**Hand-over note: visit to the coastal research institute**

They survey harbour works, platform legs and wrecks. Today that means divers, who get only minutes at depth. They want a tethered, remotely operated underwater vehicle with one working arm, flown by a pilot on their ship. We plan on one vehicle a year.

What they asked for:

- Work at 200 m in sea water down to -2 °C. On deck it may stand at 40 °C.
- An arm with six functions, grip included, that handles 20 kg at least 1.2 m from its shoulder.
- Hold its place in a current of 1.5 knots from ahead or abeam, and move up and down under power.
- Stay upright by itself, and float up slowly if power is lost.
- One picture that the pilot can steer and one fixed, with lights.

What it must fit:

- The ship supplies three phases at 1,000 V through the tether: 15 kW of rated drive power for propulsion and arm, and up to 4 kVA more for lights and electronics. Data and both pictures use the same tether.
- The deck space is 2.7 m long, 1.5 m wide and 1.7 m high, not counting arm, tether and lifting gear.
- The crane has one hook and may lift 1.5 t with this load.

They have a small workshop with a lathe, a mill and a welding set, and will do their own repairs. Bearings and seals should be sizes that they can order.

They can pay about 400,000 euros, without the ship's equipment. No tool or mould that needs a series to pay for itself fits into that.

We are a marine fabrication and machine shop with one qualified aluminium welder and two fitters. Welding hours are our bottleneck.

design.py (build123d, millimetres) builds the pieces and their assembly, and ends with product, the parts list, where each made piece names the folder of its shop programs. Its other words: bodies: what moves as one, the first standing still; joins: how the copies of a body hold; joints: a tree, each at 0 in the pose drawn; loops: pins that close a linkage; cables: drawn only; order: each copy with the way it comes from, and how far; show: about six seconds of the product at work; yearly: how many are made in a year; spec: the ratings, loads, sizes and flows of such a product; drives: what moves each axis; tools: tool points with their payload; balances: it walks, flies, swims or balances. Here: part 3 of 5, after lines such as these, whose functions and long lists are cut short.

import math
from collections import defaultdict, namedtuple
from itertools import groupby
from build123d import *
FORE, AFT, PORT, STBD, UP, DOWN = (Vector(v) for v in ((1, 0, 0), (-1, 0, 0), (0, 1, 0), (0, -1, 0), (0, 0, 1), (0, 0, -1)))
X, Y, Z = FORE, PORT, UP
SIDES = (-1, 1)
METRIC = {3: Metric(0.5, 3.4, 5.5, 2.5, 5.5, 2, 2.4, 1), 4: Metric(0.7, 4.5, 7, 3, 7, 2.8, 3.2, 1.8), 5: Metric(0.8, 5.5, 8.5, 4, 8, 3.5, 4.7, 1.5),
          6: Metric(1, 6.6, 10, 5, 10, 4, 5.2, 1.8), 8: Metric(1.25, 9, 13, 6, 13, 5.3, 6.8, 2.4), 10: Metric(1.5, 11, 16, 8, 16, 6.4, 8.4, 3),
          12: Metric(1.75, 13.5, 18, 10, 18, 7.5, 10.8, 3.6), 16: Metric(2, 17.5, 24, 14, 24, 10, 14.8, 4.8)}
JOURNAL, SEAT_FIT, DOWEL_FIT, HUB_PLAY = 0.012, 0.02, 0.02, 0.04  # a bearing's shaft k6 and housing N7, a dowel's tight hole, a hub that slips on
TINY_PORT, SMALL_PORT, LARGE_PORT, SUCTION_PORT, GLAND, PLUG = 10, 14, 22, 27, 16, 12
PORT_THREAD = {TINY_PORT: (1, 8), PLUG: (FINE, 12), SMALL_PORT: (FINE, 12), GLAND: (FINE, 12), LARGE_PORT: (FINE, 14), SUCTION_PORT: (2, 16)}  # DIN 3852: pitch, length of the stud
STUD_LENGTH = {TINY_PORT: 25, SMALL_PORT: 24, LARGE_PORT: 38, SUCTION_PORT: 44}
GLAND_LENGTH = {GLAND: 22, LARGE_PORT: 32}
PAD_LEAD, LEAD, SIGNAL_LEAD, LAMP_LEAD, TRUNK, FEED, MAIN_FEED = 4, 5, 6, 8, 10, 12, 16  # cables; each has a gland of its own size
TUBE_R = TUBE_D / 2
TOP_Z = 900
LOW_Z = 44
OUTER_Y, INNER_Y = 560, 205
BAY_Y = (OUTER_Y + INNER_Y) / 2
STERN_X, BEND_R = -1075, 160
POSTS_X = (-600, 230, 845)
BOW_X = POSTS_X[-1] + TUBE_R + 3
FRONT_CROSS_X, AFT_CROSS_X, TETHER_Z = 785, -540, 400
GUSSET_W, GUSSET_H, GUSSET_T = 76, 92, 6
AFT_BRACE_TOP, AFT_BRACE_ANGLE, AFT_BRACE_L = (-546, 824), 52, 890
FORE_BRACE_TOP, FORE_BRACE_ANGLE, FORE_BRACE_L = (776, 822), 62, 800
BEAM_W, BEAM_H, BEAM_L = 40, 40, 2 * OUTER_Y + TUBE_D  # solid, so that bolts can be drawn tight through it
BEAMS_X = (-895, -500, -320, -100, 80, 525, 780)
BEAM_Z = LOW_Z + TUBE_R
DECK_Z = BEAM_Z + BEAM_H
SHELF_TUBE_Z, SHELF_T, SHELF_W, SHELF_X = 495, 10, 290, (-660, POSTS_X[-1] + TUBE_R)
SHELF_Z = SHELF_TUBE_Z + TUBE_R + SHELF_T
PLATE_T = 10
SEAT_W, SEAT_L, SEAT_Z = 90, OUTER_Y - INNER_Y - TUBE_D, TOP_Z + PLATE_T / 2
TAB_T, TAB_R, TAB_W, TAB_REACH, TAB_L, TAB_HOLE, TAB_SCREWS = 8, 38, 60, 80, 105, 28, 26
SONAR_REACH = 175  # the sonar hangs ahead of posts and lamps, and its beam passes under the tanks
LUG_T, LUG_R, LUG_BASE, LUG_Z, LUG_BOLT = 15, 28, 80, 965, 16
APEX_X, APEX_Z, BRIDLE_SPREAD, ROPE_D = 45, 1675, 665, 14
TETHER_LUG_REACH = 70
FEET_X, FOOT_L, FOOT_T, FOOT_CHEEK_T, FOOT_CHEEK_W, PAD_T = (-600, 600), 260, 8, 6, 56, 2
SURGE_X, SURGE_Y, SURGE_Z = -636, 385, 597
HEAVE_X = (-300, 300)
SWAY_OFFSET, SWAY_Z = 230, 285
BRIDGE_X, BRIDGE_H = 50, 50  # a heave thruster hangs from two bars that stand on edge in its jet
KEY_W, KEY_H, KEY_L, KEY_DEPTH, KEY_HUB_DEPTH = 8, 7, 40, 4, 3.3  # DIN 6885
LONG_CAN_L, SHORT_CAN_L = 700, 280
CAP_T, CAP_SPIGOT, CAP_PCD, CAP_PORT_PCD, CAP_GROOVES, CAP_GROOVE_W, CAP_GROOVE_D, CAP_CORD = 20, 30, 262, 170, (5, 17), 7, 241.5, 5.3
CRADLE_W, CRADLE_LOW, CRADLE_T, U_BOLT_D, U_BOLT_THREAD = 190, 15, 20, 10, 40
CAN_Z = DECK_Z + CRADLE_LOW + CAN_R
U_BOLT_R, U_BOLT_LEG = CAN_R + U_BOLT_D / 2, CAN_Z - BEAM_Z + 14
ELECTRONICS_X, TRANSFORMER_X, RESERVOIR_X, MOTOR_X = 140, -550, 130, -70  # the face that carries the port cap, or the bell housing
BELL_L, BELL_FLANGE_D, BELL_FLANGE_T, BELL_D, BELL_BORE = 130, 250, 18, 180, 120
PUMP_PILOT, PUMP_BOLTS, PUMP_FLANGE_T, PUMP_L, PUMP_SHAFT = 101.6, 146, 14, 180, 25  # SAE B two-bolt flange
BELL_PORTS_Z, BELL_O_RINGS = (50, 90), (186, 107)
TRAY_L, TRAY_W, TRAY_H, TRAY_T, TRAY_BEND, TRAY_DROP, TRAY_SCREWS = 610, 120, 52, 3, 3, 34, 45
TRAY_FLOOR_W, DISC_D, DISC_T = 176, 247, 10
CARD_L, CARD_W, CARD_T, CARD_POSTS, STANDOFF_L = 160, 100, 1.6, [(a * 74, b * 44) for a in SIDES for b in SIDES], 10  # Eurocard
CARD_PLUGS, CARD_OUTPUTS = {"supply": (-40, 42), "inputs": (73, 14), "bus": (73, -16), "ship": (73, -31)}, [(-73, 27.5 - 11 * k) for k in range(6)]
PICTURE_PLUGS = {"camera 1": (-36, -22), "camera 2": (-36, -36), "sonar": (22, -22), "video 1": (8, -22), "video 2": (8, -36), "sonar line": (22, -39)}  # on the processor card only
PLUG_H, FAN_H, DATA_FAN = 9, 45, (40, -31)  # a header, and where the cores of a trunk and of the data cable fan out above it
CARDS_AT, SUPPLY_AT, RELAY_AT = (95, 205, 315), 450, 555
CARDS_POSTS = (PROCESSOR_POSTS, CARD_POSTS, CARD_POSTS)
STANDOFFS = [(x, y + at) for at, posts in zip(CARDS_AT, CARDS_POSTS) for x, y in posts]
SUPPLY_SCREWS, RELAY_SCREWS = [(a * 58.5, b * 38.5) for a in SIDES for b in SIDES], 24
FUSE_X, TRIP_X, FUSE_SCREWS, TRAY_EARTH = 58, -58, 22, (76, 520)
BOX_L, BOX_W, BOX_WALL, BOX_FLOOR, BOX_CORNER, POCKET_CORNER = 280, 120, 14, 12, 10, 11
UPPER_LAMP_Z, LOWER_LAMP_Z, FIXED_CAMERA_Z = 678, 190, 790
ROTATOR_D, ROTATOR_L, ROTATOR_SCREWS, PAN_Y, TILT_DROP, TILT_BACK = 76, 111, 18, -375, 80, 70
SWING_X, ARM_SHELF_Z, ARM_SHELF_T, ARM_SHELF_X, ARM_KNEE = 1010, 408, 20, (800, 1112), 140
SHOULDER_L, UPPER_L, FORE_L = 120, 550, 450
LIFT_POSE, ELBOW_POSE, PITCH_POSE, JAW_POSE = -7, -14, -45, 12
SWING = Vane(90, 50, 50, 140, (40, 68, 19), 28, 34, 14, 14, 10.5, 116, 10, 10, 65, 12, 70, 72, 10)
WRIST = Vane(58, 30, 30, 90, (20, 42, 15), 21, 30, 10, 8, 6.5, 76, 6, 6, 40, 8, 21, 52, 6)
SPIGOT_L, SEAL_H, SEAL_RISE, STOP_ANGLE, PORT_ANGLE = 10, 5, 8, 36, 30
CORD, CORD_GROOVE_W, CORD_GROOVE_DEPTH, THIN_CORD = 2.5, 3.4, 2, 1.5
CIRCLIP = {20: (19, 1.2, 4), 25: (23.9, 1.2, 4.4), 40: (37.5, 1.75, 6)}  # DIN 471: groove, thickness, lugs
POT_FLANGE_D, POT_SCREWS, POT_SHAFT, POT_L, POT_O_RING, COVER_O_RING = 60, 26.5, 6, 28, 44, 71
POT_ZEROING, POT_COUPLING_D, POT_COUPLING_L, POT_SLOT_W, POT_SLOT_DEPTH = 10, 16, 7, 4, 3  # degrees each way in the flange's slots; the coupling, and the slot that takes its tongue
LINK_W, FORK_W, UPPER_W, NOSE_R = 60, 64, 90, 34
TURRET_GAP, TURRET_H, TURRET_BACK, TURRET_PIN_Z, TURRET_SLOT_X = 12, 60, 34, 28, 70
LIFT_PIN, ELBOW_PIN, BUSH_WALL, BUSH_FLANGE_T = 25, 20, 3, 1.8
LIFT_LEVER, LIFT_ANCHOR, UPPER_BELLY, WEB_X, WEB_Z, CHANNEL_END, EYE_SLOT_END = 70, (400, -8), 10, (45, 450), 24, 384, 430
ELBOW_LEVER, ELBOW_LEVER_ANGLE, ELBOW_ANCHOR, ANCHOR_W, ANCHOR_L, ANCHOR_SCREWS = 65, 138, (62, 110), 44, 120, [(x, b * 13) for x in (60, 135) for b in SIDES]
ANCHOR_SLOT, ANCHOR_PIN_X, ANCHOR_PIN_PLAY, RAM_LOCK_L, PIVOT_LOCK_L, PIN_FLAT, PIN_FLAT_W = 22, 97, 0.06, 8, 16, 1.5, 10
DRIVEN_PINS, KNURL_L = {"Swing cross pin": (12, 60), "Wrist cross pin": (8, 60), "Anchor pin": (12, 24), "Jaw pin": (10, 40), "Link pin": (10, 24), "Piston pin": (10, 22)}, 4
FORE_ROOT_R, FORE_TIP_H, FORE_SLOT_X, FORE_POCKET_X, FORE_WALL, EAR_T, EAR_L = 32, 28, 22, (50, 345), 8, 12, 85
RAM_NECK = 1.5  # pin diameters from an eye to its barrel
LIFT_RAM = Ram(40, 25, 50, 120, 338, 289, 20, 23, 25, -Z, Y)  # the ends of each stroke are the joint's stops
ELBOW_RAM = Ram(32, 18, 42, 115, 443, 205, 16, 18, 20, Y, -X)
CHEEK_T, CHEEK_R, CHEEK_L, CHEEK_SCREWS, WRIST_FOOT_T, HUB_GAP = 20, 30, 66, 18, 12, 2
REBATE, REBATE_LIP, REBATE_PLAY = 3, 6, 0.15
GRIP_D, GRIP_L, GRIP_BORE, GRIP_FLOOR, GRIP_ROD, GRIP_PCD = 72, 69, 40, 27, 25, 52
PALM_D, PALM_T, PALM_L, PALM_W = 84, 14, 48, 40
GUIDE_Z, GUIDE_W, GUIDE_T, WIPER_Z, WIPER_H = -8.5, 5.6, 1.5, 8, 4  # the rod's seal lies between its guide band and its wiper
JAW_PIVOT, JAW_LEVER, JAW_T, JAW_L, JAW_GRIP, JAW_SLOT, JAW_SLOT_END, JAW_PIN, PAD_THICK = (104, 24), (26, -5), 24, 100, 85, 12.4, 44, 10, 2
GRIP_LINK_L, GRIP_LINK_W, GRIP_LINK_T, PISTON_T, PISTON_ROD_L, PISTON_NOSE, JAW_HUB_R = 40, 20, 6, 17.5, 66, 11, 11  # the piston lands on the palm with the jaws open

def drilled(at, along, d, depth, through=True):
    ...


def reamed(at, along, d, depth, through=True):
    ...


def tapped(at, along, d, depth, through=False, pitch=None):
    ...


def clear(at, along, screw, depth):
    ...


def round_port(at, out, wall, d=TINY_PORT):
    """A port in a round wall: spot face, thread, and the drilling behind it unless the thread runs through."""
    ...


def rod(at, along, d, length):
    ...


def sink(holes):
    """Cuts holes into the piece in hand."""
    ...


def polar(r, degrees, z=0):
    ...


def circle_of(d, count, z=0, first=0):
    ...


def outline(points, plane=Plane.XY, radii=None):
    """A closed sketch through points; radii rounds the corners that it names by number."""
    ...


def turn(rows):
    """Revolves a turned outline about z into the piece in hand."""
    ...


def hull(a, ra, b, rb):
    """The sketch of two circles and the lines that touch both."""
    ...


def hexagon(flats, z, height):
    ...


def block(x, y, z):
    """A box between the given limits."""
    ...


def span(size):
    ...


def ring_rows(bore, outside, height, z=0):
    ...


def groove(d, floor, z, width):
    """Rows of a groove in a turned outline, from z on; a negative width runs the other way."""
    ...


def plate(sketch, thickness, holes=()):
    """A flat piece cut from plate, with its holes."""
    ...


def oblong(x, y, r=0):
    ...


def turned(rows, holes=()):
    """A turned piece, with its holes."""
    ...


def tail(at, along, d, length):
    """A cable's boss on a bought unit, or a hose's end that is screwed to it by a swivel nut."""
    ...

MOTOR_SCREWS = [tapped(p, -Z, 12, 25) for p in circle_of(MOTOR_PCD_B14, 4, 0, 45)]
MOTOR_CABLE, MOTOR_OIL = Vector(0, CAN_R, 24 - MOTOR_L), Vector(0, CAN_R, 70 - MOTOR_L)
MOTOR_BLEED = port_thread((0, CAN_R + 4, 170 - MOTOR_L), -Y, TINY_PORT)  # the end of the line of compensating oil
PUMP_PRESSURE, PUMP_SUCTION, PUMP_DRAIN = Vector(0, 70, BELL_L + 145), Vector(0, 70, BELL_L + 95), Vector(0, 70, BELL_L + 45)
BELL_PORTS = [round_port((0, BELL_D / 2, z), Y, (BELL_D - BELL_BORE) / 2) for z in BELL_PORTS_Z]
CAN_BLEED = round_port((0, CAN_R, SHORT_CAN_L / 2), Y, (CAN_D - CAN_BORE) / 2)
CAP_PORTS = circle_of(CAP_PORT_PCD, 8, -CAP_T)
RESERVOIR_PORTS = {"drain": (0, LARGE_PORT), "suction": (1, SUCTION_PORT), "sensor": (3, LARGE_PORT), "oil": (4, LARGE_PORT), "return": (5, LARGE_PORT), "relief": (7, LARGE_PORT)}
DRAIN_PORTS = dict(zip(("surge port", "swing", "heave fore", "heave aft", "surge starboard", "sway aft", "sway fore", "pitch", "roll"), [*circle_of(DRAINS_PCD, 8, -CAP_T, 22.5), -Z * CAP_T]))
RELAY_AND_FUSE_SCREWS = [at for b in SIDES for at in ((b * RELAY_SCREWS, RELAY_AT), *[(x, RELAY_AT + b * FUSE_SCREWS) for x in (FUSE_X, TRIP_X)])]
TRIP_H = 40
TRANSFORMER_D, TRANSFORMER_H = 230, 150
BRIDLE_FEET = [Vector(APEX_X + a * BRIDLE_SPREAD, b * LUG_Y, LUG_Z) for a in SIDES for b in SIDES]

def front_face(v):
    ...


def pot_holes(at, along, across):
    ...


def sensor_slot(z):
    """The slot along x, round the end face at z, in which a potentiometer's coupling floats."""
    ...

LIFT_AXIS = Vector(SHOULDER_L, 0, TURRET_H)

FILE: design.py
LIFT_ROD_PIN = LIFT_AXIS - Z * LIFT_LEVER
ELBOW_ROD_PIN = Vector(ELBOW_LEVER * math.cos(math.radians(ELBOW_LEVER_ANGLE)), 0, ELBOW_LEVER * math.sin(math.radians(ELBOW_LEVER_ANGLE)))
PIN_LOCK_Y = 21.5


def across(at, d, width):
    """A reamed hole along y through a link of that width."""
    return reamed(Vector(at[0], -width / 2, at[-1]), Y, d, width)


def pin_lock(at, pin, nose):
    """The tapped hole for the set screw that holds a pivot pin."""
    return tapped(Vector(at) + (0, PIN_LOCK_Y, nose), DOWN, 8, nose - pin / 2 + 1, True)


def ram_lock(pin, y, out, ram, reach):
    """The tapped hole for the set screw that holds a cylinder's pin; its mouth lies reach from the pin's axis."""
    return tapped(Vector(pin[0], y, pin[-1]) + out * reach, -out, 6, reach - ram.pin / 2 + 1, True)


TURRET_LOBE, LEVER_LOBE = 24, 18
LIFT_LOCKS = (ram_lock(LIFT_ANCHOR, 29, DOWN, LIFT_RAM, 32), ram_lock(tuple(LIFT_ROD_PIN), PIN_LOCK_Y, DOWN, LIFT_RAM, TURRET_LOBE))
ELBOW_LOCKS = (ram_lock(ELBOW_ANCHOR, 16, UP, ELBOW_RAM, ELBOW_ANCHOR[0] - WEB_X[0]), ram_lock(tuple(ELBOW_ROD_PIN), PIN_LOCK_Y, UP, ELBOW_RAM, LEVER_LOBE))
TURRET_HOLES = [across(tuple(LIFT_AXIS), LIFT_PIN, LINK_W), across(tuple(LIFT_ROD_PIN), LIFT_RAM.pin, LINK_W), across((0, TURRET_PIN_Z), SWING.pin - DOWEL_FIT, LINK_W),
                reamed(Z * TURRET_H, DOWN, SWING.bearing[0] + HUB_PLAY, TURRET_H), pin_lock(LIFT_AXIS, LIFT_PIN, NOSE_R), LIFT_LOCKS[1]]


def make_turret():
    nose, toe = (SHOULDER_L, TURRET_H), (SHOULDER_L, TURRET_H - LIFT_LEVER)
    top = TURRET_H + NOSE_R
    web = [(-TURRET_BACK, 0), (SHOULDER_L - 40, 0), (SHOULDER_L - 18, toe[1] - 15), toe, (SHOULDER_L, top), (SHOULDER_L - 25, top), (TURRET_BACK, TURRET_H), (-TURRET_BACK, TURRET_H)]
    with BuildPart() as turret:
        with BuildSketch(Plane.XZ):
            add(outline(web, radii={0: 8, 1: 20, 5: 30, 6: 30, 7: 8}))
            add(hull(nose, NOSE_R, toe, TURRET_LOBE))
        extrude(amount=LINK_W / 2, both=True)
        add(block((TURRET_SLOT_X, 2 * SHOULDER_L), span(LIFT_RAM.eye_w + 1), span(300)), mode=Mode.SUBTRACT)
        sink(TURRET_HOLES)
    return turret.part


UPPER_ARM_HOLES = [across((0, 0), LIFT_PIN + 2 * BUSH_WALL, UPPER_W), across((UPPER_L, 0), ELBOW_PIN + 2 * BUSH_WALL, UPPER_W), across(LIFT_ANCHOR, LIFT_RAM.pin, UPPER_W),
                   *[hole for x in (0, UPPER_L) for hole in pot_holes((x, UPPER_W / 2, 0), -Y, X)], *[clear((x, y, WEB_Z), UP, 8, NOSE_R - WEB_Z) for x, y in ANCHOR_SCREWS],
                   reamed((ANCHOR_PIN_X, 0, WEB_Z), UP, DRIVEN_PINS["Anchor pin"][0] - DOWEL_FIT, NOSE_R - WEB_Z)]


def make_upper_arm():
    fork, eye = FORK_W / 2, (LIFT_RAM.eye_w + 1) / 2
    channel = [(-80, -fork), (CHANNEL_END, -fork), (CHANNEL_END, -eye), (EYE_SLOT_END, -eye), (EYE_SLOT_END, eye), (CHANNEL_END, eye), (CHANNEL_END, fork), (-80, fork)]
    with BuildPart() as arm:
        with BuildSketch(Plane.XZ):
            add(hull((0, -UPPER_BELLY), NOSE_R + UPPER_BELLY, (UPPER_L, 0), NOSE_R))
        extrude(amount=UPPER_W / 2, both=True)
        extrude(outline(channel, Plane.XY.offset(WEB_Z), dict.fromkeys((1, 3, 4, 6), POCKET_CORNER)), 100, dir=DOWN, mode=Mode.SUBTRACT)
        for gap in ((-80, WEB_X[0]), (WEB_X[1], UPPER_L + 80)):
            extrude(oblong(gap, span(FORK_W), POCKET_CORNER), 80, both=True, mode=Mode.SUBTRACT)
        sink([*UPPER_ARM_HOLES, LIFT_LOCKS[0]])
    return arm.part


ANCHOR_HOLES = [across(ELBOW_ANCHOR, ELBOW_RAM.pin, ANCHOR_W), *[tapped((x, y, NOSE_R), UP, 8, 17) for x, y in ANCHOR_SCREWS],
                reamed((ANCHOR_PIN_X, 0, NOSE_R), UP, DRIVEN_PINS["Anchor pin"][0] + ANCHOR_PIN_PLAY, 15, False), ELBOW_LOCKS[0]]


def make_cylinder_anchor():
    (x, z), r = ELBOW_ANCHOR, ELBOW_ANCHOR[0] - WEB_X[0]
    side = [(x - r, NOSE_R), (x - r + ANCHOR_L, NOSE_R), (x - r + ANCHOR_L, NOSE_R + 16), (x + r, z - 34), (x + r, z), (x - r, z)]
    with BuildPart() as anchor:
        with BuildSketch(Plane.XZ):
            add(outline(side, radii={2: 6, 3: 12}))
            with Locations(ELBOW_ANCHOR):
                Circle(r)
        extrude(amount=ANCHOR_W / 2, both=True)
        add(block((0, 200), span(ELBOW_RAM.eye_w + 1), (z - ANCHOR_SLOT, 200)), mode=Mode.SUBTRACT)
        sink(ANCHOR_HOLES)
    return anchor.part


EAR_Y = LINK_W / 2 - EAR_T
FOREARM_HOLES = [across((0, 0), ELBOW_PIN, LINK_W), across(tuple(ELBOW_ROD_PIN), ELBOW_RAM.pin, LINK_W), drilled((FORE_L, EAR_Y, 0), Y, POT_FLANGE_D + 2, EAR_T),
                 *[clear((FORE_L + p.X, EAR_Y, p.Y), Y, WRIST.screw, EAR_T) for p in circle_of(WRIST.pcd, 6)], tapped((0, PIN_LOCK_Y, -FORE_ROOT_R), UP, 8, FORE_ROOT_R - ELBOW_PIN / 2 + 1, True)]


def make_forearm():
    with BuildPart() as arm:
        with BuildSketch(Plane.XZ) as side:
            add(hull((0, 0), FORE_ROOT_R, (FORE_L, 0), FORE_TIP_H))
            add(hull((0, 0), FORE_ROOT_R, (ELBOW_ROD_PIN.X, ELBOW_ROD_PIN.Z), LEVER_LOBE))
            with Locations((FORE_L, 0)):
                Circle(WRIST.outside / 2)
            fillet([corner for corner in side.vertices() if FORE_L - 50 < corner.X < FORE_L - 10 or 0 < corner.X < 20 and corner.Y > 0], 14)
        extrude(amount=LINK_W / 2, both=True)
        add(block((FORE_L - EAR_L, FORE_L + 60), (-LINK_W, EAR_Y), span(120)), mode=Mode.SUBTRACT)
        with BuildSketch():
            with Locations((FORE_SLOT_X - 60, 0)):
                SlotOverall(120, ELBOW_RAM.eye_w + 1)
        extrude(amount=80, both=True, mode=Mode.SUBTRACT)
        extrude(oblong(FORE_POCKET_X, span(LINK_W - 2 * FORE_WALL), POCKET_CORNER).moved(Pos(0, 0, FORE_TIP_H - FORE_WALL)), 80, dir=DOWN, mode=Mode.SUBTRACT)
        sink([*FOREARM_HOLES, ELBOW_LOCKS[1]])
    return arm.part


def pivot_pin_rows(d):
    end = UPPER_W / 2 - 1
    return [(0, -UPPER_W / 2), (d - 0.02, -UPPER_W / 2, 1), (d - 0.02, end - POT_SLOT_DEPTH - 0.5, 0.5), (d - 3, end - POT_SLOT_DEPTH - 0.5), (d - 3, end, 0.5), (0, end)]


# Each cylinder pin: diameter, length, and where its set screw stands
RAM_PINS = {"Lift barrel pin": (LIFT_RAM.pin, UPPER_W, LIFT_LOCKS[0].at.Y), "Lift rod pin": (LIFT_RAM.pin, LINK_W, LIFT_LOCKS[1].at.Y),
            "Elbow barrel pin": (ELBOW_RAM.pin, ANCHOR_W, ELBOW_LOCKS[0].at.Y), "Elbow rod pin": (ELBOW_RAM.pin, LINK_W, ELBOW_LOCKS[1].at.Y)}
RAM_FLAT_W = 8


def ram_pin_rows(d, length):
    return [(0, -length / 2), (d - 0.02, -length / 2, 1), (d - 0.02, length / 2, 1), (0, length / 2)]


def lock_flat(d, z, width):
    """A set screw stands in this notch, so that the pin can neither turn nor walk out."""
    add(block((d / 2 - PIN_FLAT, d), span(d), (z - width / 2, z + width / 2)), mode=Mode.SUBTRACT)


def ram_pin(name):
    d, length, lock = RAM_PINS[name]
    with BuildPart() as pin:
        turn(ram_pin_rows(d, length))
        lock_flat(d, lock, RAM_FLAT_W)
    return pin.part


def make_lift_barrel_pin():
    return ram_pin("Lift barrel pin")


def make_lift_rod_pin():
    return ram_pin("Lift rod pin")


def make_elbow_barrel_pin():
    return ram_pin("Elbow barrel pin")


def make_elbow_rod_pin():
    return ram_pin("Elbow rod pin")


def pivot_pin(d):
    with BuildPart() as pin:
        turn(pivot_pin_rows(d))
        lock_flat(d, PIN_LOCK_Y, PIN_FLAT_W)
        sensor_slot(UPPER_W / 2 - 1)
    return pin.part


def bush_rows(d):
    outside, cheek = d + 2 * BUSH_WALL + 0.04, (UPPER_W - FORK_W) / 2
    return [(d + 0.04, -BUSH_FLANGE_T, 0.5), (d + 16, -BUSH_FLANGE_T), (d + 16, 0), (outside, 0), (outside, cheek - 0.5, 0.5), (d + 0.04, cheek - 0.5, 0.5)]


def make_shoulder_pin():
    return pivot_pin(LIFT_PIN)


def make_elbow_pin():
    return pivot_pin(ELBOW_PIN)


def make_shoulder_bush():
    return turned(bush_rows(LIFT_PIN))


def make_elbow_bush():
    return turned(bush_rows(ELBOW_PIN))


def ram_eye(ram, x, way):
    with BuildSketch(Plane.XZ, mode=Mode.PRIVATE) as eye:
        with Locations((x, 0)):
            Circle(ram.pin)
            Rectangle(ram.pin * RAM_NECK + 1, ram.pin * 1.3, align=(Align.MIN if way > 0 else Align.MAX, Align.CENTER))
            Circle(ram.bush / 2, mode=Mode.SUBTRACT)
    extrude(eye.sketch, ram.eye_w / 2, both=True)


def make_eye_bush(ram):
    return turned(ring_rows(ram.pin + 0.03, ram.bush + 0.04, ram.eye_w, -ram.eye_w / 2))


def ram_ports(ram):
    """Where the two hose tails of a cylinder stand."""
    return [X * x + ram.ports * (ram.tube / 2 + 22) + ram.tails * 9 for x in (ram.pin * RAM_NECK + 20, ram.barrel - 30)]


def make_cylinder_barrel(ram):
    base = ram.pin * RAM_NECK
    with BuildPart() as barrel:
        add(rod(X * base, X, ram.tube, ram.barrel - base))
        chamfer(barrel.edges().filter_by(GeomType.CIRCLE), 2)
        for at in ram_ports(ram):
            add(rod(X * at.X, ram.ports, 20, ram.tube / 2 + 31))
            tail(at, ram.tails, 13, 18)
        add([rod(X * (base + 12), X, ram.bore, ram.stroke + 24), rod(X * (base + 12), X, ram.rod + 0.1, ram.barrel)], mode=Mode.SUBTRACT)
        ram_eye(ram, 0, 1)
    return barrel.part


def make_cylinder_rod(ram):
    back = ram.pin * RAM_NECK + 12
    with BuildPart() as piece:
        add([rod(X * back, X, ram.bore - 0.1, 24), rod(X * back, X, ram.rod, ram.closed - back - ram.pin * RAM_NECK)])
        ram_eye(ram, ram.closed, -1)
    return piece.part


# ---------------------------------------------------------------- Wrist and gripper

CHEEK_Y = EAR_Y - front_face(WRIST) - HUB_GAP - CHEEK_T / 2
WRIST_CHEEK_HOLES = [reamed(Z * CHEEK_T, DOWN, WRIST.bearing[0] + HUB_PLAY, CHEEK_T), reamed((0, CHEEK_R, CHEEK_T / 2), -Y, WRIST.pin - DOWEL_FIT, 2 * CHEEK_R),
                     *[tapped((CHEEK_L + REBATE, b * CHEEK_SCREWS, CHEEK_T / 2), -X, 8, 18) for b in SIDES]]
WRIST_FOOT_HOLES = [drilled(Z * WRIST_FOOT_T, DOWN, POT_FLANGE_D + 2, WRIST_FOOT_T), *[clear(p, DOWN, WRIST.screw, WRIST_FOOT_T) for p in circle_of(WRIST.pcd, 6, WRIST_FOOT_T)],
                    *[clear((b * CHEEK_SCREWS, -CHEEK_Y, WRIST_FOOT_T), DOWN, 8, WRIST_FOOT_T) for b in SIDES]]


def make_wrist_cheek():
    with BuildPart() as cheek:
        with BuildSketch():
            Circle(CHEEK_R)
            Rectangle(CHEEK_L + REBATE, 2 * CHEEK_R, align=(Align.MIN, Align.CENTER))
        extrude(amount=CHEEK_T)
        sink(WRIST_CHEEK_HOLES)
    return cheek.part


def wrist_foot_blank():
    end, r = CHEEK_T / 2 + REBATE_LIP - CHEEK_Y, WRIST.outside / 2
    with BuildPart() as foot:
        with BuildSketch():
            Circle(r)
            Polygon((r, 0), (CHEEK_R, end), (-CHEEK_R, end), (-r, 0), align=None)
        extrude(amount=WRIST_FOOT_T)
        sink(WRIST_FOOT_HOLES)
    return foot.part


REBATE_Y = [y - CHEEK_Y for y in span(CHEEK_T + REBATE_PLAY)]


def make_wrist_foot():
    with BuildPart() as foot:
        add(wrist_foot_blank())
        add(block(span(WRIST.outside), REBATE_Y, (0, REBATE)), mode=Mode.SUBTRACT)
    return foot.part


GRIP_PORTS = [round_port(polar(GRIP_D / 2, 45, z), polar(1, 45), (GRIP_D - GRIP_BORE) / 2) for z in (GRIP_FLOOR + 2, GRIP_L - SPIGOT_L - 1)]
GRIPPER_CYLINDER = [(WRIST.bearing[0] + HUB_PLAY, 0, 0.5), (GRIP_D, 0, 3), (GRIP_D, GRIP_L, 0.5), (GRIP_BORE, GRIP_L, 1), (GRIP_BORE, GRIP_FLOOR), (0, GRIP_FLOOR), (0, WRIST.out - 1), (WRIST.bearing[0] + HUB_PLAY, WRIST.out - 1)]
GRIPPER_CYLINDER_HOLES = [reamed((0, GRIP_D / 2, CHEEK_T / 2), -Y, WRIST.pin - DOWEL_FIT, GRIP_D), *[tapped(p, -Z, 5, 13) for p in circle_of(GRIP_PCD, 4, GRIP_L)]]
PALM_BORE, WIPER_D = GRIP_ROD + 0.3, GRIP_ROD + 6
PALM_GROOVES = ((WIPER_D, WIPER_Z, WIPER_H + 0.2), (GRIP_ROD + SEAL_RISE, 0, SEAL_H + 0.5), (GRIP_ROD + 2 * GUIDE_T, GUIDE_Z, GUIDE_W))  # wiper, rod seal, guide band
PALM = [(PALM_BORE, -SPIGOT_L), (GRIP_BORE - 0.05, -SPIGOT_L, 0.5), *groove(GRIP_BORE - 0.05, GRIP_BORE - 2 * CORD_GROOVE_DEPTH, -4.5, CORD_GROOVE_W), (GRIP_BORE - 0.05, 0), (PALM_D, 0, 1),
        (PALM_D, PALM_L, 1), (PALM_BORE, PALM_L), *[row for floor, z, width in PALM_GROOVES for row in groove(PALM_BORE, floor, z, width)[::-1]]]
GRIPPER_PISTON = [(0, 0), (GRIP_BORE - 0.08, 0, 0.5), *groove(GRIP_BORE - 0.08, GRIP_BORE - 2 * CORD_GROOVE_DEPTH, 4.3, CORD_GROOVE_W), (GRIP_BORE - 0.08, PISTON_T, 0.5), (GRIP_ROD, PISTON_T),
                  (GRIP_ROD, PISTON_ROD_L + PISTON_NOSE, 1.5), (0, PISTON_ROD_L + PISTON_NOSE)]
GRIPPER_PISTON_HOLES = [across((0, PISTON_ROD_L), JAW_PIN - DOWEL_FIT, GRIP_ROD)]


def jaw_point(u, v, angle):
    """Where a point of the jaw, u along and v outward from its pivot, lies in the gripper when it is open by angle."""
    p = Vector(u, v).rotate(Axis.Z, angle)
    return Vector(JAW_PIVOT[1] + p.Y, 0, JAW_PIVOT[0] + p.X)


def crosshead(angle):
    pin = jaw_point(*JAW_LEVER, angle)
    return pin.Z - math.sqrt(GRIP_LINK_L**2 - pin.X**2)


PALM_HOLES = [*[clear(p, Z, 5, PALM_T) for p in circle_of(GRIP_PCD, 4)], *[across((b * JAW_PIVOT[1], JAW_PIVOT[0] - GRIP_L), JAW_PIN - DOWEL_FIT, PALM_W) for b in SIDES],
              drilled((0, -PALM_W / 2, round(crosshead(JAW_POSE)) - GRIP_L), Y, JAW_PIN + 2, PALM_W)]


def make_gripper_cylinder():
    return turned(GRIPPER_CYLINDER, sum(GRIP_PORTS, GRIPPER_CYLINDER_HOLES))


def make_palm():
    with BuildPart() as palm:
        turn(PALM)
        gaps = (span(JAW_T + 0.4), (PALM_W / 2, PALM_D), (-PALM_D, -PALM_W / 2))
        add([block(span(2 * PALM_D), y, (PALM_T, PALM_L)) for y in gaps], mode=Mode.SUBTRACT)
        sink(PALM_HOLES)
    return palm.part


def make_gripper_piston():
    with BuildPart() as piston:
        turn(GRIPPER_PISTON)
        add(block(span(40), span(JAW_SLOT), (PISTON_ROD_L - PISTON_NOSE, PISTON_ROD_L + PISTON_NOSE)), mode=Mode.SUBTRACT)
        sink(GRIPPER_PISTON_HOLES)
    return piston.part


JAW_FACE = PAD_THICK - JAW_PIVOT[1]
JAW_HOLES = [reamed(Z * JAW_T / 2, DOWN, JAW_PIN + 0.05, JAW_T), reamed((*JAW_LEVER, JAW_T / 2), DOWN, JAW_PIN - DOWEL_FIT, JAW_T)]


def make_jaw():
    side = [(0, -JAW_HUB_R), (22, -16), (48, -16), (64, JAW_FACE), (JAW_L, JAW_FACE), (JAW_L, JAW_FACE + 8), (42, JAW_HUB_R), (0, JAW_HUB_R)]
    with BuildPart() as jaw:
        with BuildSketch():
            add(outline(side, radii={1: 10, 2: 12, 5: 4, 6: 30}))
            Circle(JAW_HUB_R)
        extrude(amount=JAW_T / 2, both=True)
        with BuildSketch(Plane.XZ):
            SlotOverall(2 * JAW_SLOT_END, JAW_SLOT)
        extrude(amount=30, both=True, mode=Mode.SUBTRACT)
        sink(JAW_HOLES)
    return jaw.part


GRIPPER_LINK_HOLES = [reamed((x, 0, GRIP_LINK_T), DOWN, JAW_PIN + 0.05, GRIP_LINK_T) for x in (0, GRIP_LINK_L)]


def make_gripper_link():
    return plate(hull((0, 0), GRIP_LINK_W / 2, (GRIP_LINK_L, 0), GRIP_LINK_W / 2), GRIP_LINK_T, GRIPPER_LINK_HOLES)


def make_touch_pad():
    with BuildPart() as pad:
        add(block((JAW_GRIP - 15, JAW_L), (JAW_FACE - PAD_THICK + 0.05, JAW_FACE), span(JAW_T - 2)))
    return pad.part


# ---------------------------------------------------------------- Standard parts


def shank(d, length):
    return [(0, -length), (d, -length, min(0.6, 0.12 * d)), (d, 0)]


def make_cap_screw(d, length):
    size = METRIC[d]
    with BuildPart() as screw:
        turn([*shank(d, length), (size.head, 0), (size.head, d, d / 10), (0, d)])
        add(hexagon(size.key, 0.45 * d, d), mode=Mode.SUBTRACT)
    return screw.part


def make_hexagon_bolt(d, length):
    with BuildPart() as bolt:
        turn([*shank(d, length), (0, 0)])
        add(hexagon(METRIC[d].flats, 0, METRIC[d].hex_head))
    return bolt.part


def make_countersunk_screw(d, length):
    with BuildPart() as screw:
        turn([*shank(d, length)[:2], (d, -0.62 * d), (2.24 * d, 0), (0, 0)])
        add(hexagon(METRIC[d].key - 1, -0.45 * d, d), mode=Mode.SUBTRACT)
    return screw.part


def make_set_screw(d, length):
    with BuildPart() as screw:
        turn([*shank(d, length), (0, 0)])
        add(hexagon(d / 2, -d / 2, d), mode=Mode.SUBTRACT)
    return screw.part


def make_tie_rod(d, length):
    return turned([*shank(d, length)[:-1], (d, 0, d / 10), (0, 0)])

def make_lock_nut(d):
    size = METRIC[d]
    with BuildPart() as nut:
        add(hexagon(size.flats, 0, size.nut))
        turn([(0, size.nut), (0.94 * size.flats, size.nut), (0.8 * size.flats, size.nut + size.collar), (0, size.nut + size.collar)])
        Hole(d / 2)
    return nut.part


def make_dowel(d, length):
    return turned([(0, 0), (d, 0, d / 10), (d, length, d / 10), (0, length)])


def pin_rows(d, length):
    return [(0, 0), (d, 0, 0.5), (d, length, 0.5), (0, length)]


def driven_pin(name):
    return turned(pin_rows(*DRIVEN_PINS[name]))


def make_swing_cross_pin():
    return driven_pin("Swing cross pin")


def make_wrist_cross_pin():
    return driven_pin("Wrist cross pin")


def make_anchor_pin():
    return driven_pin("Anchor pin")


def make_jaw_pin():
    return driven_pin("Jaw pin")


def make_link_pin():
    return driven_pin("Link pin")


def make_piston_pin():
    return driven_pin("Piston pin")


def make_o_ring(bore, cord):
    with BuildPart() as ring:
        Torus((bore + cord) / 2, cord / 2)
    return ring.part


def race(size):
    """The diameter at which a ball bearing's two rings meet."""
    return size[0] + 0.32 * (size[1] - size[0])


def make_inner_ring(size):
    bore, _, width = size
    return turned([(bore, 0, 0.5), (race(size), 0), (race(size), width), (bore, width, 0.5)])


def make_outer_ring(size):
    _, outside, width = size
    return turned([(race(size) + 0.1, 0), (outside, 0, 0.5), (outside, width, 0.5), (race(size) + 0.1, width)])


# Taper roller bearings: bore, outside, width, outer ring's width, roller's diameter, rollers, the angles of outer raceway and rollers, where the cones meet, and from there to a roller's middle
Taper = namedtuple("Taper", "bore outside width cup roller count angle lean apex slant")
TAPERS = {SWING: Taper(40, 68, 19, 14.5, 6.6, 22, 13.856, 12.358, -114.304, 126.157), WRIST: Taper(20, 42, 15, 12, 5.2, 15, 14, 11.97, -66.05, 74.73)}  # 32008, 32004


def make_taper_outer_ring(v):
    b = TAPERS[v]
    slope = math.tan(math.radians(b.angle))
    with BuildPart() as ring:
        Cylinder(b.outside / 2, b.cup, align=(Align.CENTER, Align.CENTER, Align.MIN))
        fillet(ring.edges().filter_by(GeomType.CIRCLE).sort_by(Axis.Z)[0], 1)
        Cone(0.04 - b.apex * slope, 0.04 + (b.cup - b.apex) * slope, b.cup, align=(Align.CENTER, Align.CENTER, Align.MIN), mode=Mode.SUBTRACT)
    return ring.part


def make_taper_inner_ring(v):
    b = TAPERS[v]
    half = math.radians(b.angle - b.lean)  # the roller's own taper
    slope = math.tan(math.radians(b.lean) - half)
    long, low, high = 0.68 * b.width, 0.13 * b.width, 0.81 * b.width  # the raceway lies between two ribs
    r_low, r_high = (low - b.apex) * slope + 0.05, (high - b.apex) * slope + 0.05
    cage, flare = (b.bore + b.outside) / 4 + 0.2 * b.roller, 0.41 * b.width * math.tan(math.radians(b.lean))
    with BuildPart() as ring:
        with Locations((0, 0, (low + high) / 2)):
            Cone(cage - flare, cage + flare, 0.82 * b.width)
            Cone(cage - flare - 0.12 * b.roller, cage + flare - 0.12 * b.roller, 0.82 * b.width, mode=Mode.SUBTRACT)
        with Locations(*[Rot(0, 0, 360 * k / b.count) * Pos(0, 0, b.apex) * Rot(0, b.lean, 0) * Pos(0, 0, b.slant) for k in range(b.count)]):
            Cone((b.slant - long / 2) * math.tan(half), (b.slant + long / 2) * math.tan(half), long)
        with BuildSketch(Plane.XZ):
            Polygon((b.bore / 2, 0), (r_low + 0.12 * b.roller, 0), (r_low + 0.12 * b.roller, low), (r_low, low), (r_high, high),
                    (r_high + 0.35 * b.roller, high), (r_high + 0.35 * b.roller, b.width), (b.bore / 2, b.width), align=None)
        revolve(axis=Axis.Z)
        fillet(ring.edges().filter_by(GeomType.CIRCLE).group_by(Axis.Z)[-1].sort_by(SortBy.RADIUS)[0], 1)
    return ring.part


def make_circlip(d):
    floor, thickness, lugs = CIRCLIP[d]
    with BuildPart() as clip:
        with BuildSketch():
            with Locations((0, 0.12 * lugs)):
                Circle(floor / 2 + 0.56 * lugs)
            with Locations((0, -floor / 2 - 0.2 * lugs)):
                Rectangle(2.8 * lugs, 1.3 * lugs)
                Rectangle(0.9 * lugs, 3 * lugs, mode=Mode.SUBTRACT)
            Circle(floor / 2, mode=Mode.SUBTRACT)
        extrude(amount=thickness)
    return clip.part


def make_lip_seal(bore, outside, width):
    """A U-cup or a shaft seal, open toward +z."""
    rim, lip, heel = (outside - bore) / 4, bore - 0.4, outside + 0.3
    return turned([(bore + rim, 0), (heel, 0, 0.4), (heel, width), (outside - rim, width), (outside - 1.4 * rim, width / 2), (bore + 1.4 * rim, width / 2), (bore + rim, width), (lip, width), (lip, width / 2)])


def make_rod_seal():
    return make_lip_seal(GRIP_ROD, GRIP_ROD + SEAL_RISE, SEAL_H)


def make_rod_wiper():
    return make_lip_seal(GRIP_ROD, WIPER_D, WIPER_H)


def make_guide_band():
    with BuildPart() as band:
        turn(ring_rows(GRIP_ROD + 0.02, GRIP_ROD + 2 * GUIDE_T, GUIDE_W - 0.1))
        add(block((0, GRIP_ROD), span(2), (0, GUIDE_W)), mode=Mode.SUBTRACT)
    return band.part


def make_propeller_key():
    with BuildPart() as key:
        with BuildSketch():
            SlotOverall(KEY_L, KEY_W)
        extrude(amount=KEY_H)
    return key.part


def make_standoff():
    return turned(ring_rows(3, 4.2, STANDOFF_L + TRAY_T))


def fitting(d, bore, flats, ferrule, length):
    with BuildPart() as piece:
        turn([(0, -PORT_THREAD[d][1]), (d, -PORT_THREAD[d][1], 0.8), (d, 0), (ferrule, 0), (ferrule, length, 1.5), (0, length)])
        add(hexagon(flats, 0, flats / 3))
        Hole(bore / 2)
    return piece.part


def make_hose_stud(d):
    """A stud coupling, and the hose's crimped end that a swivel nut draws onto its cone; drawn in one"""
    flats = d + (4 if d == TINY_PORT else 5)
    with BuildPart() as piece:
        add(fitting(d, d - (8 if d == SUCTION_PORT else 5.5), flats, d + 1, STUD_LENGTH[d]))
        add(hexagon(flats, flats / 3 + 1.5, 0.4 * flats) - rod((0, 0, 0), Z, d, STUD_LENGTH[d]))
    return piece.part


def make_gland(d, cable):
    return fitting(d, cable + 0.5, d + 4, d + 3, GLAND_LENGTH[d])


def make_connector(d):
    """A bulkhead socket with its plug and locking sleeve."""
    with BuildPart() as piece:
        add(make_gland(d, d - 6))
        turn(ring_rows(d, d + 7, GLAND_LENGTH[d] / 2 - 1, GLAND_LENGTH[d] / 2 - 1))
    return piece.part


def make_plug(d):
    with BuildPart() as plug:
        turn([(0, -PORT_THREAD[d][1]), (d, -PORT_THREAD[d][1], 0.8), (d, 0), (d + 5, 0), (d + 5, 3, 0.5), (0, 3)])
        add(hexagon(d / 2, -3, 8), mode=Mode.SUBTRACT)
    return plug.part


# ---------------------------------------------------------------- Places, bodies, joins and order

PLACES, BODIES, JOINS, JOINTS, DRIVES, LOOPS = defaultdict(list), {"frame": []}, [], [], [], []
FASTENERS, ENDS, GLAND_SIZES = {}, {}, set()
STAINLESS = {"material": "stainless steel 316", "finish": "stainless steel"}


def spot(at, z=UP, x=None):
    """A place whose z axis, and x axis if given, point those ways."""
    return Plane(origin=at, z_dir=z, x_dir=x if x is not None else Y if abs(Vector(z).X) > 0.99 else X - Vector(z) * Vector(z).X).location


def on(link, at):
    return (link * Pos(Vector(at))).position


def numbers(v):
    return [round(c, 4) + 0.0 for c in v]


def standard(kind, norm, size):
    """The name of a standard part, which enters the list of pieces."""
    FASTENERS[f"{kind} {size}"] = {"bought": f"{norm} {size}", **({"material": "rubber NBR", "finish": "black rubber"} if norm == "ORING" else STAINLESS)}
    return f"{kind} {size}"


class Group:
    """What is put together in one go, in coordinates of its own. Moves lead from a piece's place outward."""

    def __init__(self, name, base=Location(), body="frame"):
        self.name, self.base, self.body, self.steps = name, base, body, []

    def point(self, at):
        return (self.base * Location(Vector(at))).position

    def way(self, v):
        return self.point(v) - self.base.position

    def step(self, copies, moves):
        path = [self.way(move) for move in moves]
        how = {"from": numbers(path[0].normalized()), "travel": round(path[0].length, 1)} if len(path) == 1 else {"path": [numbers(move) for move in path]} if path else {}
        self.steps.append({"put": copies, **how})

    def place(self, piece, at, body=None, **joins):
        PLACES[piece].append(self.base * at)
        copy = f"{piece}-{len(PLACES[piece])}"
        BODIES.setdefault(body or self.body, []).append(copy)
        JOINS.extend([copy, other, how] for how, others in joins.items() for other in ([others] if isinstance(others, str) else others))
        return copy

    def put(self, piece, at, *moves, body=None, **joins):
        copy = self.place(piece, at, body, **joins)
        self.step([copy], moves)
        return copy

    def put_all(self, piece, places, *moves, body=None, **joins):
        copies = [self.place(piece, at, body, **joins) for at in places]
        self.step(copies, moves)
        return copies

    def unit(self, at, moves, *halves):
        """Both halves of a bought unit, each as (piece, body, joins)."""
        copies = [self.place(piece, at, body, **joins) for piece, body, joins in halves]
        self.step(copies, moves)
        return copies

    def screws(self, d, length, seats, out, body=None, kind=("Cap screw", "ISO4762"), then=()):
        """Grade A4-80. In a tapped hole each goes in with thread-locker, which keeps the sea out of the thread too."""
        return self.put_all(standard(*kind, f"M{d}x{length}"), [spot(at, out) for at in seats], out * (length + 10), *then, body=body)

    def bolts(self, d, length, seats, out):
        return self.screws(d, length, seats, out, kind=("Hexagon bolt", "ISO4017"))

    def nuts(self, d, seats, out, *moves, body=None):
        return self.put_all(standard("Lock nut", "ISO10511", f"M{d}"), [spot(at, out) for at in seats], *(moves or [out * (2 * d + 6)]), body=body)

    def pin(self, piece, middle, out, tight, travel=None, body=None):
        """Drives a pin in from that way, its knurl last."""
        length = DRIVEN_PINS[piece][1]
        return self.put(piece, spot(Vector(middle) - out * (length / 2), out), out * (travel or length + 20), body=body, press=tight)

    def o_ring(self, bore, cord, at, *moves):
        return self.put(standard("O-ring", "ORING", f"{bore:g}x{cord:g}"), at, *moves)

    def end(self, name, at, out, body=None):
        """Names the place where a hose or cable leaves."""
        ENDS[name] = (body or self.body, self.point(at), self.way(out))

    def stud(self, name, d, at, out):
        self.put(f"Hose stud M{d}", spot(at, out), out * 24)
        self.end(name, at + out * STUD_LENGTH[d], out)

    def gland(self, name, d, at, out, inside, cable=None):
        """Its cable ends so far behind the wall's outer face. Without a cable's size it is a connector, which has its cable drawn through it"""
        if cable:
            GLAND_SIZES.add((d, cable))
        self.put(f"Gland M{d} for {cable}" if cable else f"Connector M{d}", spot(at, out), out * 24)
        self.end(name, at - out * inside, out)

    def plug(self, d, at, out):
        return self.put(f"Plug M{d}", spot(at, out), out * 24)

    def earth(self, name, hole):
        """A screw of its own for an earth lead; its thread and seat are masked in the finishing, and it goes in dry on a toothed ring terminal."""
        self.screws(4, 6, [hole.at], -hole.along)
        self.end(name, hole.at - hole.along * 4, -hole.along)

    def fit_port(self, name, port):
        """A hose stud on a round wall's port, or a plug if it has no name."""
        thread = port[1]
        self.stud(name, thread.d, thread.at, -thread.along) if name else self.plug(thread.d, thread.at, -thread.along)

    def mount(self, group, *moves):
        self.steps.append({"group": group.name, "steps": group.steps})
        self.step([f"@{group.name}"], moves)

    def joint(self, name, on, moves, at, axis, limits=None, kind="hinge"):
        JOINTS.append({"name": name, "type": kind, "on": on, "moves": moves, "at": numbers(self.point(at)), "axis": numbers(self.way(axis)), **({"range": [round(v, 2) for v in limits]} if limits else {})})

    def loop(self, a, b, at, axis):
        LOOPS.append({"between": [a, b], "at": numbers(self.point(at)), "axis": numbers(self.way(axis))})


def drive(joint, by, rated, peak, speed):
    DRIVES.append({"joint": joint, "by": by, "rated": rated, "peak": peak, "speed": speed})


def build_ladder(name, y):
    """A rail with its posts; the outer ones are braced. TIG fillets all round."""
    ladder = Group(name, Pos(0, y, 0))
    rail = ladder.put("Rail", Location())
    posts = [ladder.put("Post", spot((x, 0, LOW_Z), FORE, UP), FORE * (BOW_X + 60 - x), weld=rail) for x in POSTS_X]
    ladder.put_all("Rail cap", [spot((BOW_X, 0, z), FORE) for z in (LOW_Z, TOP_Z)], FORE * 30, weld=rail)
    if abs(y) == OUTER_Y:
        for piece, post, way, (x, z), angle, length in (("Aft brace", 0, 1, AFT_BRACE_TOP, AFT_BRACE_ANGLE, AFT_BRACE_L), ("Fore brace", 2, -1, FORE_BRACE_TOP, FORE_BRACE_ANGLE, FORE_BRACE_L)):
            down = Vector(way * math.cos(math.radians(angle)), 0, -math.sin(math.radians(angle)))
            corner = Vector(POSTS_X[post] + way * TUBE_R, -way * GUSSET_T / 2, TOP_Z - TUBE_R)
            upper = ladder.put("Gusset", spot(corner, Y * way, X * way), Y * 60, weld=[rail, posts[post]])
            tube = ladder.put(piece, spot((x, 0, z), down.cross(Y), down), down * 40, Y * 60, weld=upper)
            toe = Vector(x, 0, z) + down * length
            ladder.put("Gusset", spot((toe.X + way * 30, -way * GUSSET_T / 2, BEAM_Z), Y * way, -X * way), X * way * 90, Y * 60, weld=[rail, tube])
    return ladder, rail, posts


def build_frame(rov):
    rails, posts, crosses, last = {}, {}, {}, None
    for y in (-OUTER_Y, -INNER_Y, INNER_Y, OUTER_Y):
        if last is not None:
            middle = last == -y
            piece = "Middle cross tube" if middle else "Side cross tube"
            for x in (FRONT_CROSS_X, AFT_CROSS_X)[:1 + middle]:
                crosses[last, x] = rov.put(piece, spot((x, last, TOP_Z), FORE, PORT), PORT * 60, weld=rails[last])
            if middle:
                crosses[last, STERN_X] = rov.put(piece, spot((STERN_X, last, TETHER_Z), UP, PORT), PORT * 60, weld=rails[last])
            for x in POSTS_X[2 * middle:]:
                crosses[last, x] = rov.put(piece, spot((x, last, SHELF_TUBE_Z), UP, PORT), PORT * 60, weld=posts[last, x])
        ladder, rails[y], standing = build_ladder(f"ladder {len(rails) + 1}", y)
        posts.update({(y, x): post for x, post in zip(POSTS_X, standing)})
        rov.mount(ladder, PORT * 100)
        JOINS.extend([tube, posts.get((y, x), rails[y]), "weld"] for (start, x), tube in crosses.items() if start == last)
        last = y
    beams = {x: rov.put("Deck beam", Pos(x, 0, BEAM_Z), UP * 5, PORT * (BEAM_L + 50), weld=list(rails.values())) for x in BEAMS_X}
    for x, y in CLAMPS:
        rov.put("Cradle", spot((x - CRADLE_T / 2, y, DECK_Z), FORE, PORT), UP * 100, weld=beams[x])
    for side, piece, start in ((-1, "Starboard shelf", -OUTER_Y), (1, "Port shelf", INNER_Y)):
        shelf = rov.put(piece, Pos(0, side * BAY_Y, SHELF_Z - SHELF_T), FORE * 1600, weld=[crosses[start, x] for x in POSTS_X])
        pair = [rails[side * OUTER_Y], rails[side * INNER_Y]]
        seats = [rov.put("Tank seat", spot((x, side * BAY_Y, SEAT_Z - PLATE_T), UP, X * side), UP * 100, weld=pair) for x in FEET_X]
        rov.put("Surge pylon", spot((SURGE_X, side * SURGE_Y, SURGE_Z), FORE, PORT), AFT * 100, weld=[shelf, seats[0]])
    for x in HEAVE_X:
        carrier = Group(f"heave carrier {HEAVE_X.index(x) + 1}", Pos(x, 0, TOP_Z))
        disc = carrier.put("Heave mount", Pos(0, 0, TUBE_R))
        carrier.put_all("Heave bridge", [spot((b * BRIDGE_X - PLATE_T / 2, 0, 0), FORE, PORT) for b in SIDES], UP * 80, weld=[disc, rails[-INNER_Y], rails[INNER_Y]])
        rov.mount(carrier, UP * 80)
    for side, post, beam in ((1, POSTS_X[0], BEAMS_X[0]), (-1, POSTS_X[1], BEAMS_X[5])):
        at = (post - side * SWAY_OFFSET, side * (INNER_Y + TUBE_R + PLATE_T), SWAY_Z)
        bracket = rov.put("Sway bracket", spot(at, -Y * side, X * side), Y * side * 60, weld=[posts[side * INNER_Y, post], beams[beam]])
        rov.put("Sway rib", spot((beam + side * PLATE_T / 2, side * (INNER_Y + TUBE_R), DECK_Z), -X * side, -Y * side), -Y * side * 60, weld=[bracket, beams[beam]])
    for foot in BRIDLE_FEET:
        y, bow = math.copysign(INNER_Y, foot.Y), foot.X > APEX_X
        way = 1 if bow else math.copysign(1, foot.Y)  # an aft lug's foot is thickened inboard
        rov.put("Bow lug" if bow else "Lifting lug", spot(foot + Y * (way * LUG_T / 2), STBD * way, FORE * way), UP * 100, weld=[rails[y], crosses[-INNER_Y, FRONT_CROSS_X], posts[y, POSTS_X[2]]] if bow else rails[y])
    rov.put("Tether lug", spot((STERN_X - TETHER_LUG_REACH, LUG_T / 2, TETHER_Z), STBD), AFT * 60, weld=crosses[-INNER_Y, STERN_X])
    bow_posts = [posts[side * INNER_Y, POSTS_X[2]] for side in SIDES]
    shelf = rov.put("Arm shelf", Pos(SWING_X, 0, ARM_SHELF_Z - ARM_SHELF_T), FORE * 150, weld=bow_posts)
    for side, post in zip(SIDES, bow_posts):
        rov.put("Arm knee", spot((POSTS_X[2], side * (INNER_Y - TUBE_R - PLATE_T / 2) + PLATE_T / 2, ARM_SHELF_Z - ARM_SHELF_T), STBD), DOWN * 30, FORE * 100, weld=[shelf, post])
    owners = {**{name: posts[math.copysign(OUTER_Y if abs(at.Y) > BAY_Y else INNER_Y, at.Y), POSTS_X[2]] for name, (at, _, _) in TABS.items()},
              "sonar": crosses[-INNER_Y, FRONT_CROSS_X], "compass": crosses[-INNER_Y, AFT_CROSS_X], "pan": crosses[-OUTER_Y, FRONT_CROSS_X], "altimeter": beams[BEAMS_X[0]]}
    for name, (at, out, root) in TABS.items():
        away = {"altimeter": UP, "sonar": UP}.get(name, out)
        rov.put("Sonar tab" if name == "sonar" else "Instrument tab", spot(at - out * TAB_T, out, root), away * 50, weld=owners[name])


CLAMPS = [(-500, BAY_Y), (80, BAY_Y), (-500, 0), (-100, 0), *[(x, -BAY_Y) for x in BEAMS_X[1:5]]]
TAB_X = POSTS_X[2] + TUBE_R + TAB_T
# Each tab: the middle of the face that carries its unit, the way that face looks, and the way to the tab's root
TABS = {"lamp 1": (Vector(TAB_X, TAB_REACH - OUTER_Y, UPPER_LAMP_Z), FORE, STBD), "lamp 2": (Vector(TAB_X, OUTER_Y - TAB_REACH, UPPER_LAMP_Z), FORE, PORT),
        "lamp 3": (Vector(TAB_X, TAB_REACH - INNER_Y, LOWER_LAMP_Z), FORE, STBD), "lamp 4": (Vector(TAB_X, INNER_Y - TAB_REACH, LOWER_LAMP_Z), FORE, PORT),
        "fixed camera": (Vector(TAB_X, OUTER_Y - TAB_REACH, FIXED_CAMERA_Z), FORE, PORT),
        "compass": (Vector(AFT_CROSS_X - TAB_REACH, 0, TOP_Z + TUBE_R + TAB_T), UP, FORE), "pan": (Vector(FRONT_CROSS_X - TAB_REACH, PAN_Y, TOP_Z - TUBE_R - TAB_T), DOWN, FORE),
        "altimeter": (Vector(BEAMS_X[0] + TAB_REACH + 5, -300, DECK_Z), DOWN, AFT), "sonar": (Vector(FRONT_CROSS_X + SONAR_REACH, 0, TOP_Z + TUBE_R), DOWN, AFT)}


def build_power_unit():
    unit = Group("power unit", spot((MOTOR_X, 0, CAN_Z), FORE, PORT))
    case, rotor = unit.unit(Location(), [], ("Main motor", "frame", {}), ("Main motor rotor", "pump rotor", {}))
    unit.plug(MOTOR_BLEED.d, MOTOR_BLEED.at, Y)
    coupling = unit.put("Coupling", Location(), Z * 100, body="pump rotor", press=rotor)  # both hubs slip on, on keys, and have set screws
    bell = Group("bell housing", unit.base)
    bell.put("Bell housing", Location())
    for bore, z, out in zip(BELL_O_RINGS, (0, BELL_L), (-Z, Z)):
        bell.o_ring(bore, CORD, Pos(Z * z - out * (CORD_GROOVE_DEPTH / 2)), out * 20)
    for port, way in zip(BELL_PORTS, ("out", "in")):
        bell.fit_port(f"bell oil {way}", port)
    unit.mount(bell, Z * 160)
    unit.screws(12, 40, [hole.at + Z * BELL_FLANGE_T for hole in MOTOR_SCREWS], Z)
    unit.unit(Location(), [Z * 100], ("Pump", "frame", {}), ("Pump rotor", "pump rotor", {"press": coupling}))
    unit.screws(12, 35, circle_of(PUMP_BOLTS, 2, BELL_L + PUMP_FLANGE_T), Z)
    for name, at, length in (("motor", MOTOR_CABLE, 36), ("motor oil", MOTOR_OIL, 24), ("pump pressure", PUMP_PRESSURE, 36), ("pump suction", PUMP_SUCTION, 36), ("pump drain", PUMP_DRAIN, 36)):
        unit.end(name, at + Y * length, Y)
    unit.joint("pump", "frame", "pump rotor", (0, 0, 0), Z)
    drive("pump", [case, rotor], 98, 200, 8760)  # 15 kW at 1460 rpm
    return unit


def build_cap(name, base, piece):
    cap = Group(name, base)
    cap.put(piece, Location())
    for z in CAP_GROOVES:
        cap.o_ring(CAP_GROOVE_D, CAP_CORD, Pos(0, 0, z + CAP_GROOVE_W / 2), Z * 50)
    return cap


def build_can(name, base, length, ports, fill_port_cap=None, fill_blind_cap=None):
    """A pressure housing; ports names what the places on its cap take."""
    can, dry = Group(name, base), length == LONG_CAN_L
    tube = Group(f"{name} tube", base * Rot(0, 0, 0 if can.way(Y).Z > 0 else 180))
    tube.put("Electronics tube" if dry else "Oil tube", Location())
    if not dry:
        tube.fit_port("", CAN_BLEED)
    can.steps += tube.steps
    blind, front = build_cap(f"{name} blind cap", base * spot(Z * length, -Z), "Blind cap"), build_cap(f"{name} port cap", base, "Reservoir cap" if name == "reservoir" else "Port cap")
    for k, (kind, port) in ports.items():
        at = CAP_PORTS[k]
        if kind == "stud":
            front.stud(port, SUCTION_PORT if "suction" in port else LARGE_PORT, at, -Z)
        elif kind in ("Gland", "Connector"):
            front.gland(port, LARGE_PORT, at, -Z, CAP_T + (CAP_SPIGOT if dry else length - CAP_SPIGOT - TRANSFORMER_H), FEED if kind == "Gland" else None)
        elif kind == "plug":
            front.plug(LARGE_PORT, at, -Z)
        else:
            front.put(kind, spot(at, -Z), -Z * 30)
            front.end(port, *((at + Z * 12, Z) if kind == "Depth sensor" else (at - Z * 50, -Z)))
    for cap, fill, out, z in ((blind, fill_blind_cap, Z, length + CAP_T), (front, fill_port_cap, -Z, -CAP_T)):
        if fill:
            fill(cap)
        can.mount(cap, out * (length + 20))
        can.screws(6, 30, circle_of(CAP_PCD, 4, z, 45), out)
    return can


CARDS = ("processor", "thruster card", "arm card")


def fit_chassis(cap):
    tray = Group("chassis", cap.base * spot((0, TRAY_DROP, CAP_SPIGOT), -Y, X))
    sheet = tray.put("Card tray", Location())
    tray.put_all("Standoff", [Pos(x, y, 0) for x, y in STANDOFFS], DOWN * 30, press=sheet)  # self-clinching
    for piece, name, at, posts in zip(("Processor card", "Servo card", "Servo card"), CARDS, CARDS_AT, CARDS_POSTS):
        tray.put(piece, Pos(0, at, TRAY_T + STANDOFF_L), UP * 60)
        top = Vector(0, at, TRAY_T + STANDOFF_L + CARD_T + PLUG_H)
        for plug, (x, y) in (*CARD_PLUGS.items(), *enumerate(CARD_OUTPUTS)):
            tray.end(f"{name} {plug}", top + (x, y, 0), UP)
        tray.end(f"{name} fan", top + UP * FAN_H, UP)
        if piece == "Processor card":
            tray.end("data fan", top + (*DATA_FAN, FAN_H), UP)
            for plug, (x, y) in PICTURE_PLUGS.items():
                tray.end(f"{name} {plug}", top + (x, y, 0), UP)
        for second, plug, shift in (("bus out", "bus", -5), ("depth", "inputs", -11)):
            tray.end(f"{name} {second}", top + (*CARD_PLUGS[plug], 0) + Y * shift, UP)
        tray.screws(3, 10, [(x, y + at, TRAY_T + STANDOFF_L + CARD_T) for x, y in posts], UP)
    tray.put("Power supply", Pos(0, SUPPLY_AT, TRAY_T), UP * 60)
    tray.screws(3, 6, [(x, y + SUPPLY_AT, 0) for x, y in SUPPLY_SCREWS], DOWN)
    for k, name in enumerate((*CARDS, "line", "link")):
        tray.end(f"supply {name}", (71, SUPPLY_AT + 14 * (k - 2), TRAY_T + 18), UP)
    for name, x, y in (("line", 10, -15), ("load", -10, -15), ("input", -10, 15)):
        tray.end(f"relay {name}", (x, RELAY_AT + y, TRAY_T + 23), UP)
    tray.put("Lamp relay", Pos(0, RELAY_AT, TRAY_T), UP * 60)
    tray.put("Lamp fuse", Pos(FUSE_X, RELAY_AT, TRAY_T), UP * 60)
    tray.put("Earth leakage trip", Pos(TRIP_X, RELAY_AT, TRAY_T), UP * 60)
    tray.screws(4, 12, [(x, y, TRAY_T + 4) for x, y in RELAY_AND_FUSE_SCREWS], UP)
    tray.screws(4, 8, [(*TRAY_EARTH, TRAY_T)], UP)
    tray.nuts(4, [(x, y, 0) for x, y in (*RELAY_AND_FUSE_SCREWS, TRAY_EARTH)], DOWN)
    for name, at in (("fuse in", (FUSE_X, RELAY_AT - 12, 23)), ("fuse out", (FUSE_X, RELAY_AT + 12, 23)), ("trip in", (TRIP_X, RELAY_AT - 12, TRIP_H)),
                     ("trip out", (TRIP_X, RELAY_AT + 12, TRIP_H)), ("chassis earth", (*TRAY_EARTH, 4)), ("supply earth", (76, SUPPLY_AT + 21, 18))):
        tray.end(name, Vector(at) + Z * TRAY_T, UP)
    tray.put("Tray disc", spot((0, TRAY_L, TRAY_DROP), Y, X), Y * 30)
    tray.screws(6, 25, [(b * TRAY_SCREWS, TRAY_L + DISC_T, TRAY_DROP) for b in SIDES], Y)
    tray.nuts(6, [(b * TRAY_SCREWS, TRAY_L - TRAY_T, TRAY_DROP) for b in SIDES], -Y)
    cap.mount(tray, Z * 40)
    cap.screws(6, 12, [(b * TRAY_SCREWS, 0, CAP_SPIGOT + TRAY_T) for b in SIDES], Z)


def fit_transformer(cap):
    cap.put("Transformer", Pos(0, 0, CAP_SPIGOT), Z * 40)
    cap.screws(12, 170, [Z * (CAP_SPIGOT + TRANSFORMER_H)], Z)


def fit_drains(cap):
    for name, at in DRAIN_PORTS.items():
        cap.stud(f"reservoir {name} drain", TINY_PORT, at, -Z)


def build_housings(rov):
    rov.mount(build_power_unit(), UP * 340, AFT * 1500)
    spare = ("plug", "")
    ports = {2: spare, 6: ("Depth sensor", "depth sensor"),
             **{k: ("Connector", f"electronics {name}") for k, name in ((0, "data"), (1, "supply"), (3, "lamps"), (4, "thrusters"), (5, "signals"), (7, "arm"))}}
    rov.mount(build_can("electronics", spot((ELECTRONICS_X, BAY_Y, CAN_Z), AFT, PORT), LONG_CAN_L, ports, fit_chassis), UP * 55, FORE * 1600)
    ports = {**dict.fromkeys(range(len(CAP_PORTS)), spare), 0: ("Gland", "transformer out"), 1: ("Gland", "transformer in"), 3: ("stud", "transformer oil")}
    rov.mount(build_can("transformer can", spot((TRANSFORMER_X, -BAY_Y, CAN_Z), FORE, PORT), SHORT_CAN_L, ports, None, fit_transformer), UP * 55, FORE * 1600)
    ports = {k: ("Oil sensor", "oil sensor") if name == "sensor" else ("stud", f"reservoir {name}") for name, (k, _) in RESERVOIR_PORTS.items()}
    rov.mount(build_can("reservoir", spot((RESERVOIR_X, -BAY_Y, CAN_Z), AFT, PORT), SHORT_CAN_L, ports, fit_drains), UP * 55, FORE * 1200)
    for x, y in sorted(CLAMPS):
        rov.put("U-bolt", Pos(x, y, CAN_Z), *([UP * 56, FORE * (175 - x), Y * math.copysign(5, y), FORE * 800] if y else [UP * 400]))
        rov.nuts(U_BOLT_D, [(x, y + side * U_BOLT_R, BEAM_Z) for side in SIDES], DOWN)  # 8 N m, so that the housing stays round
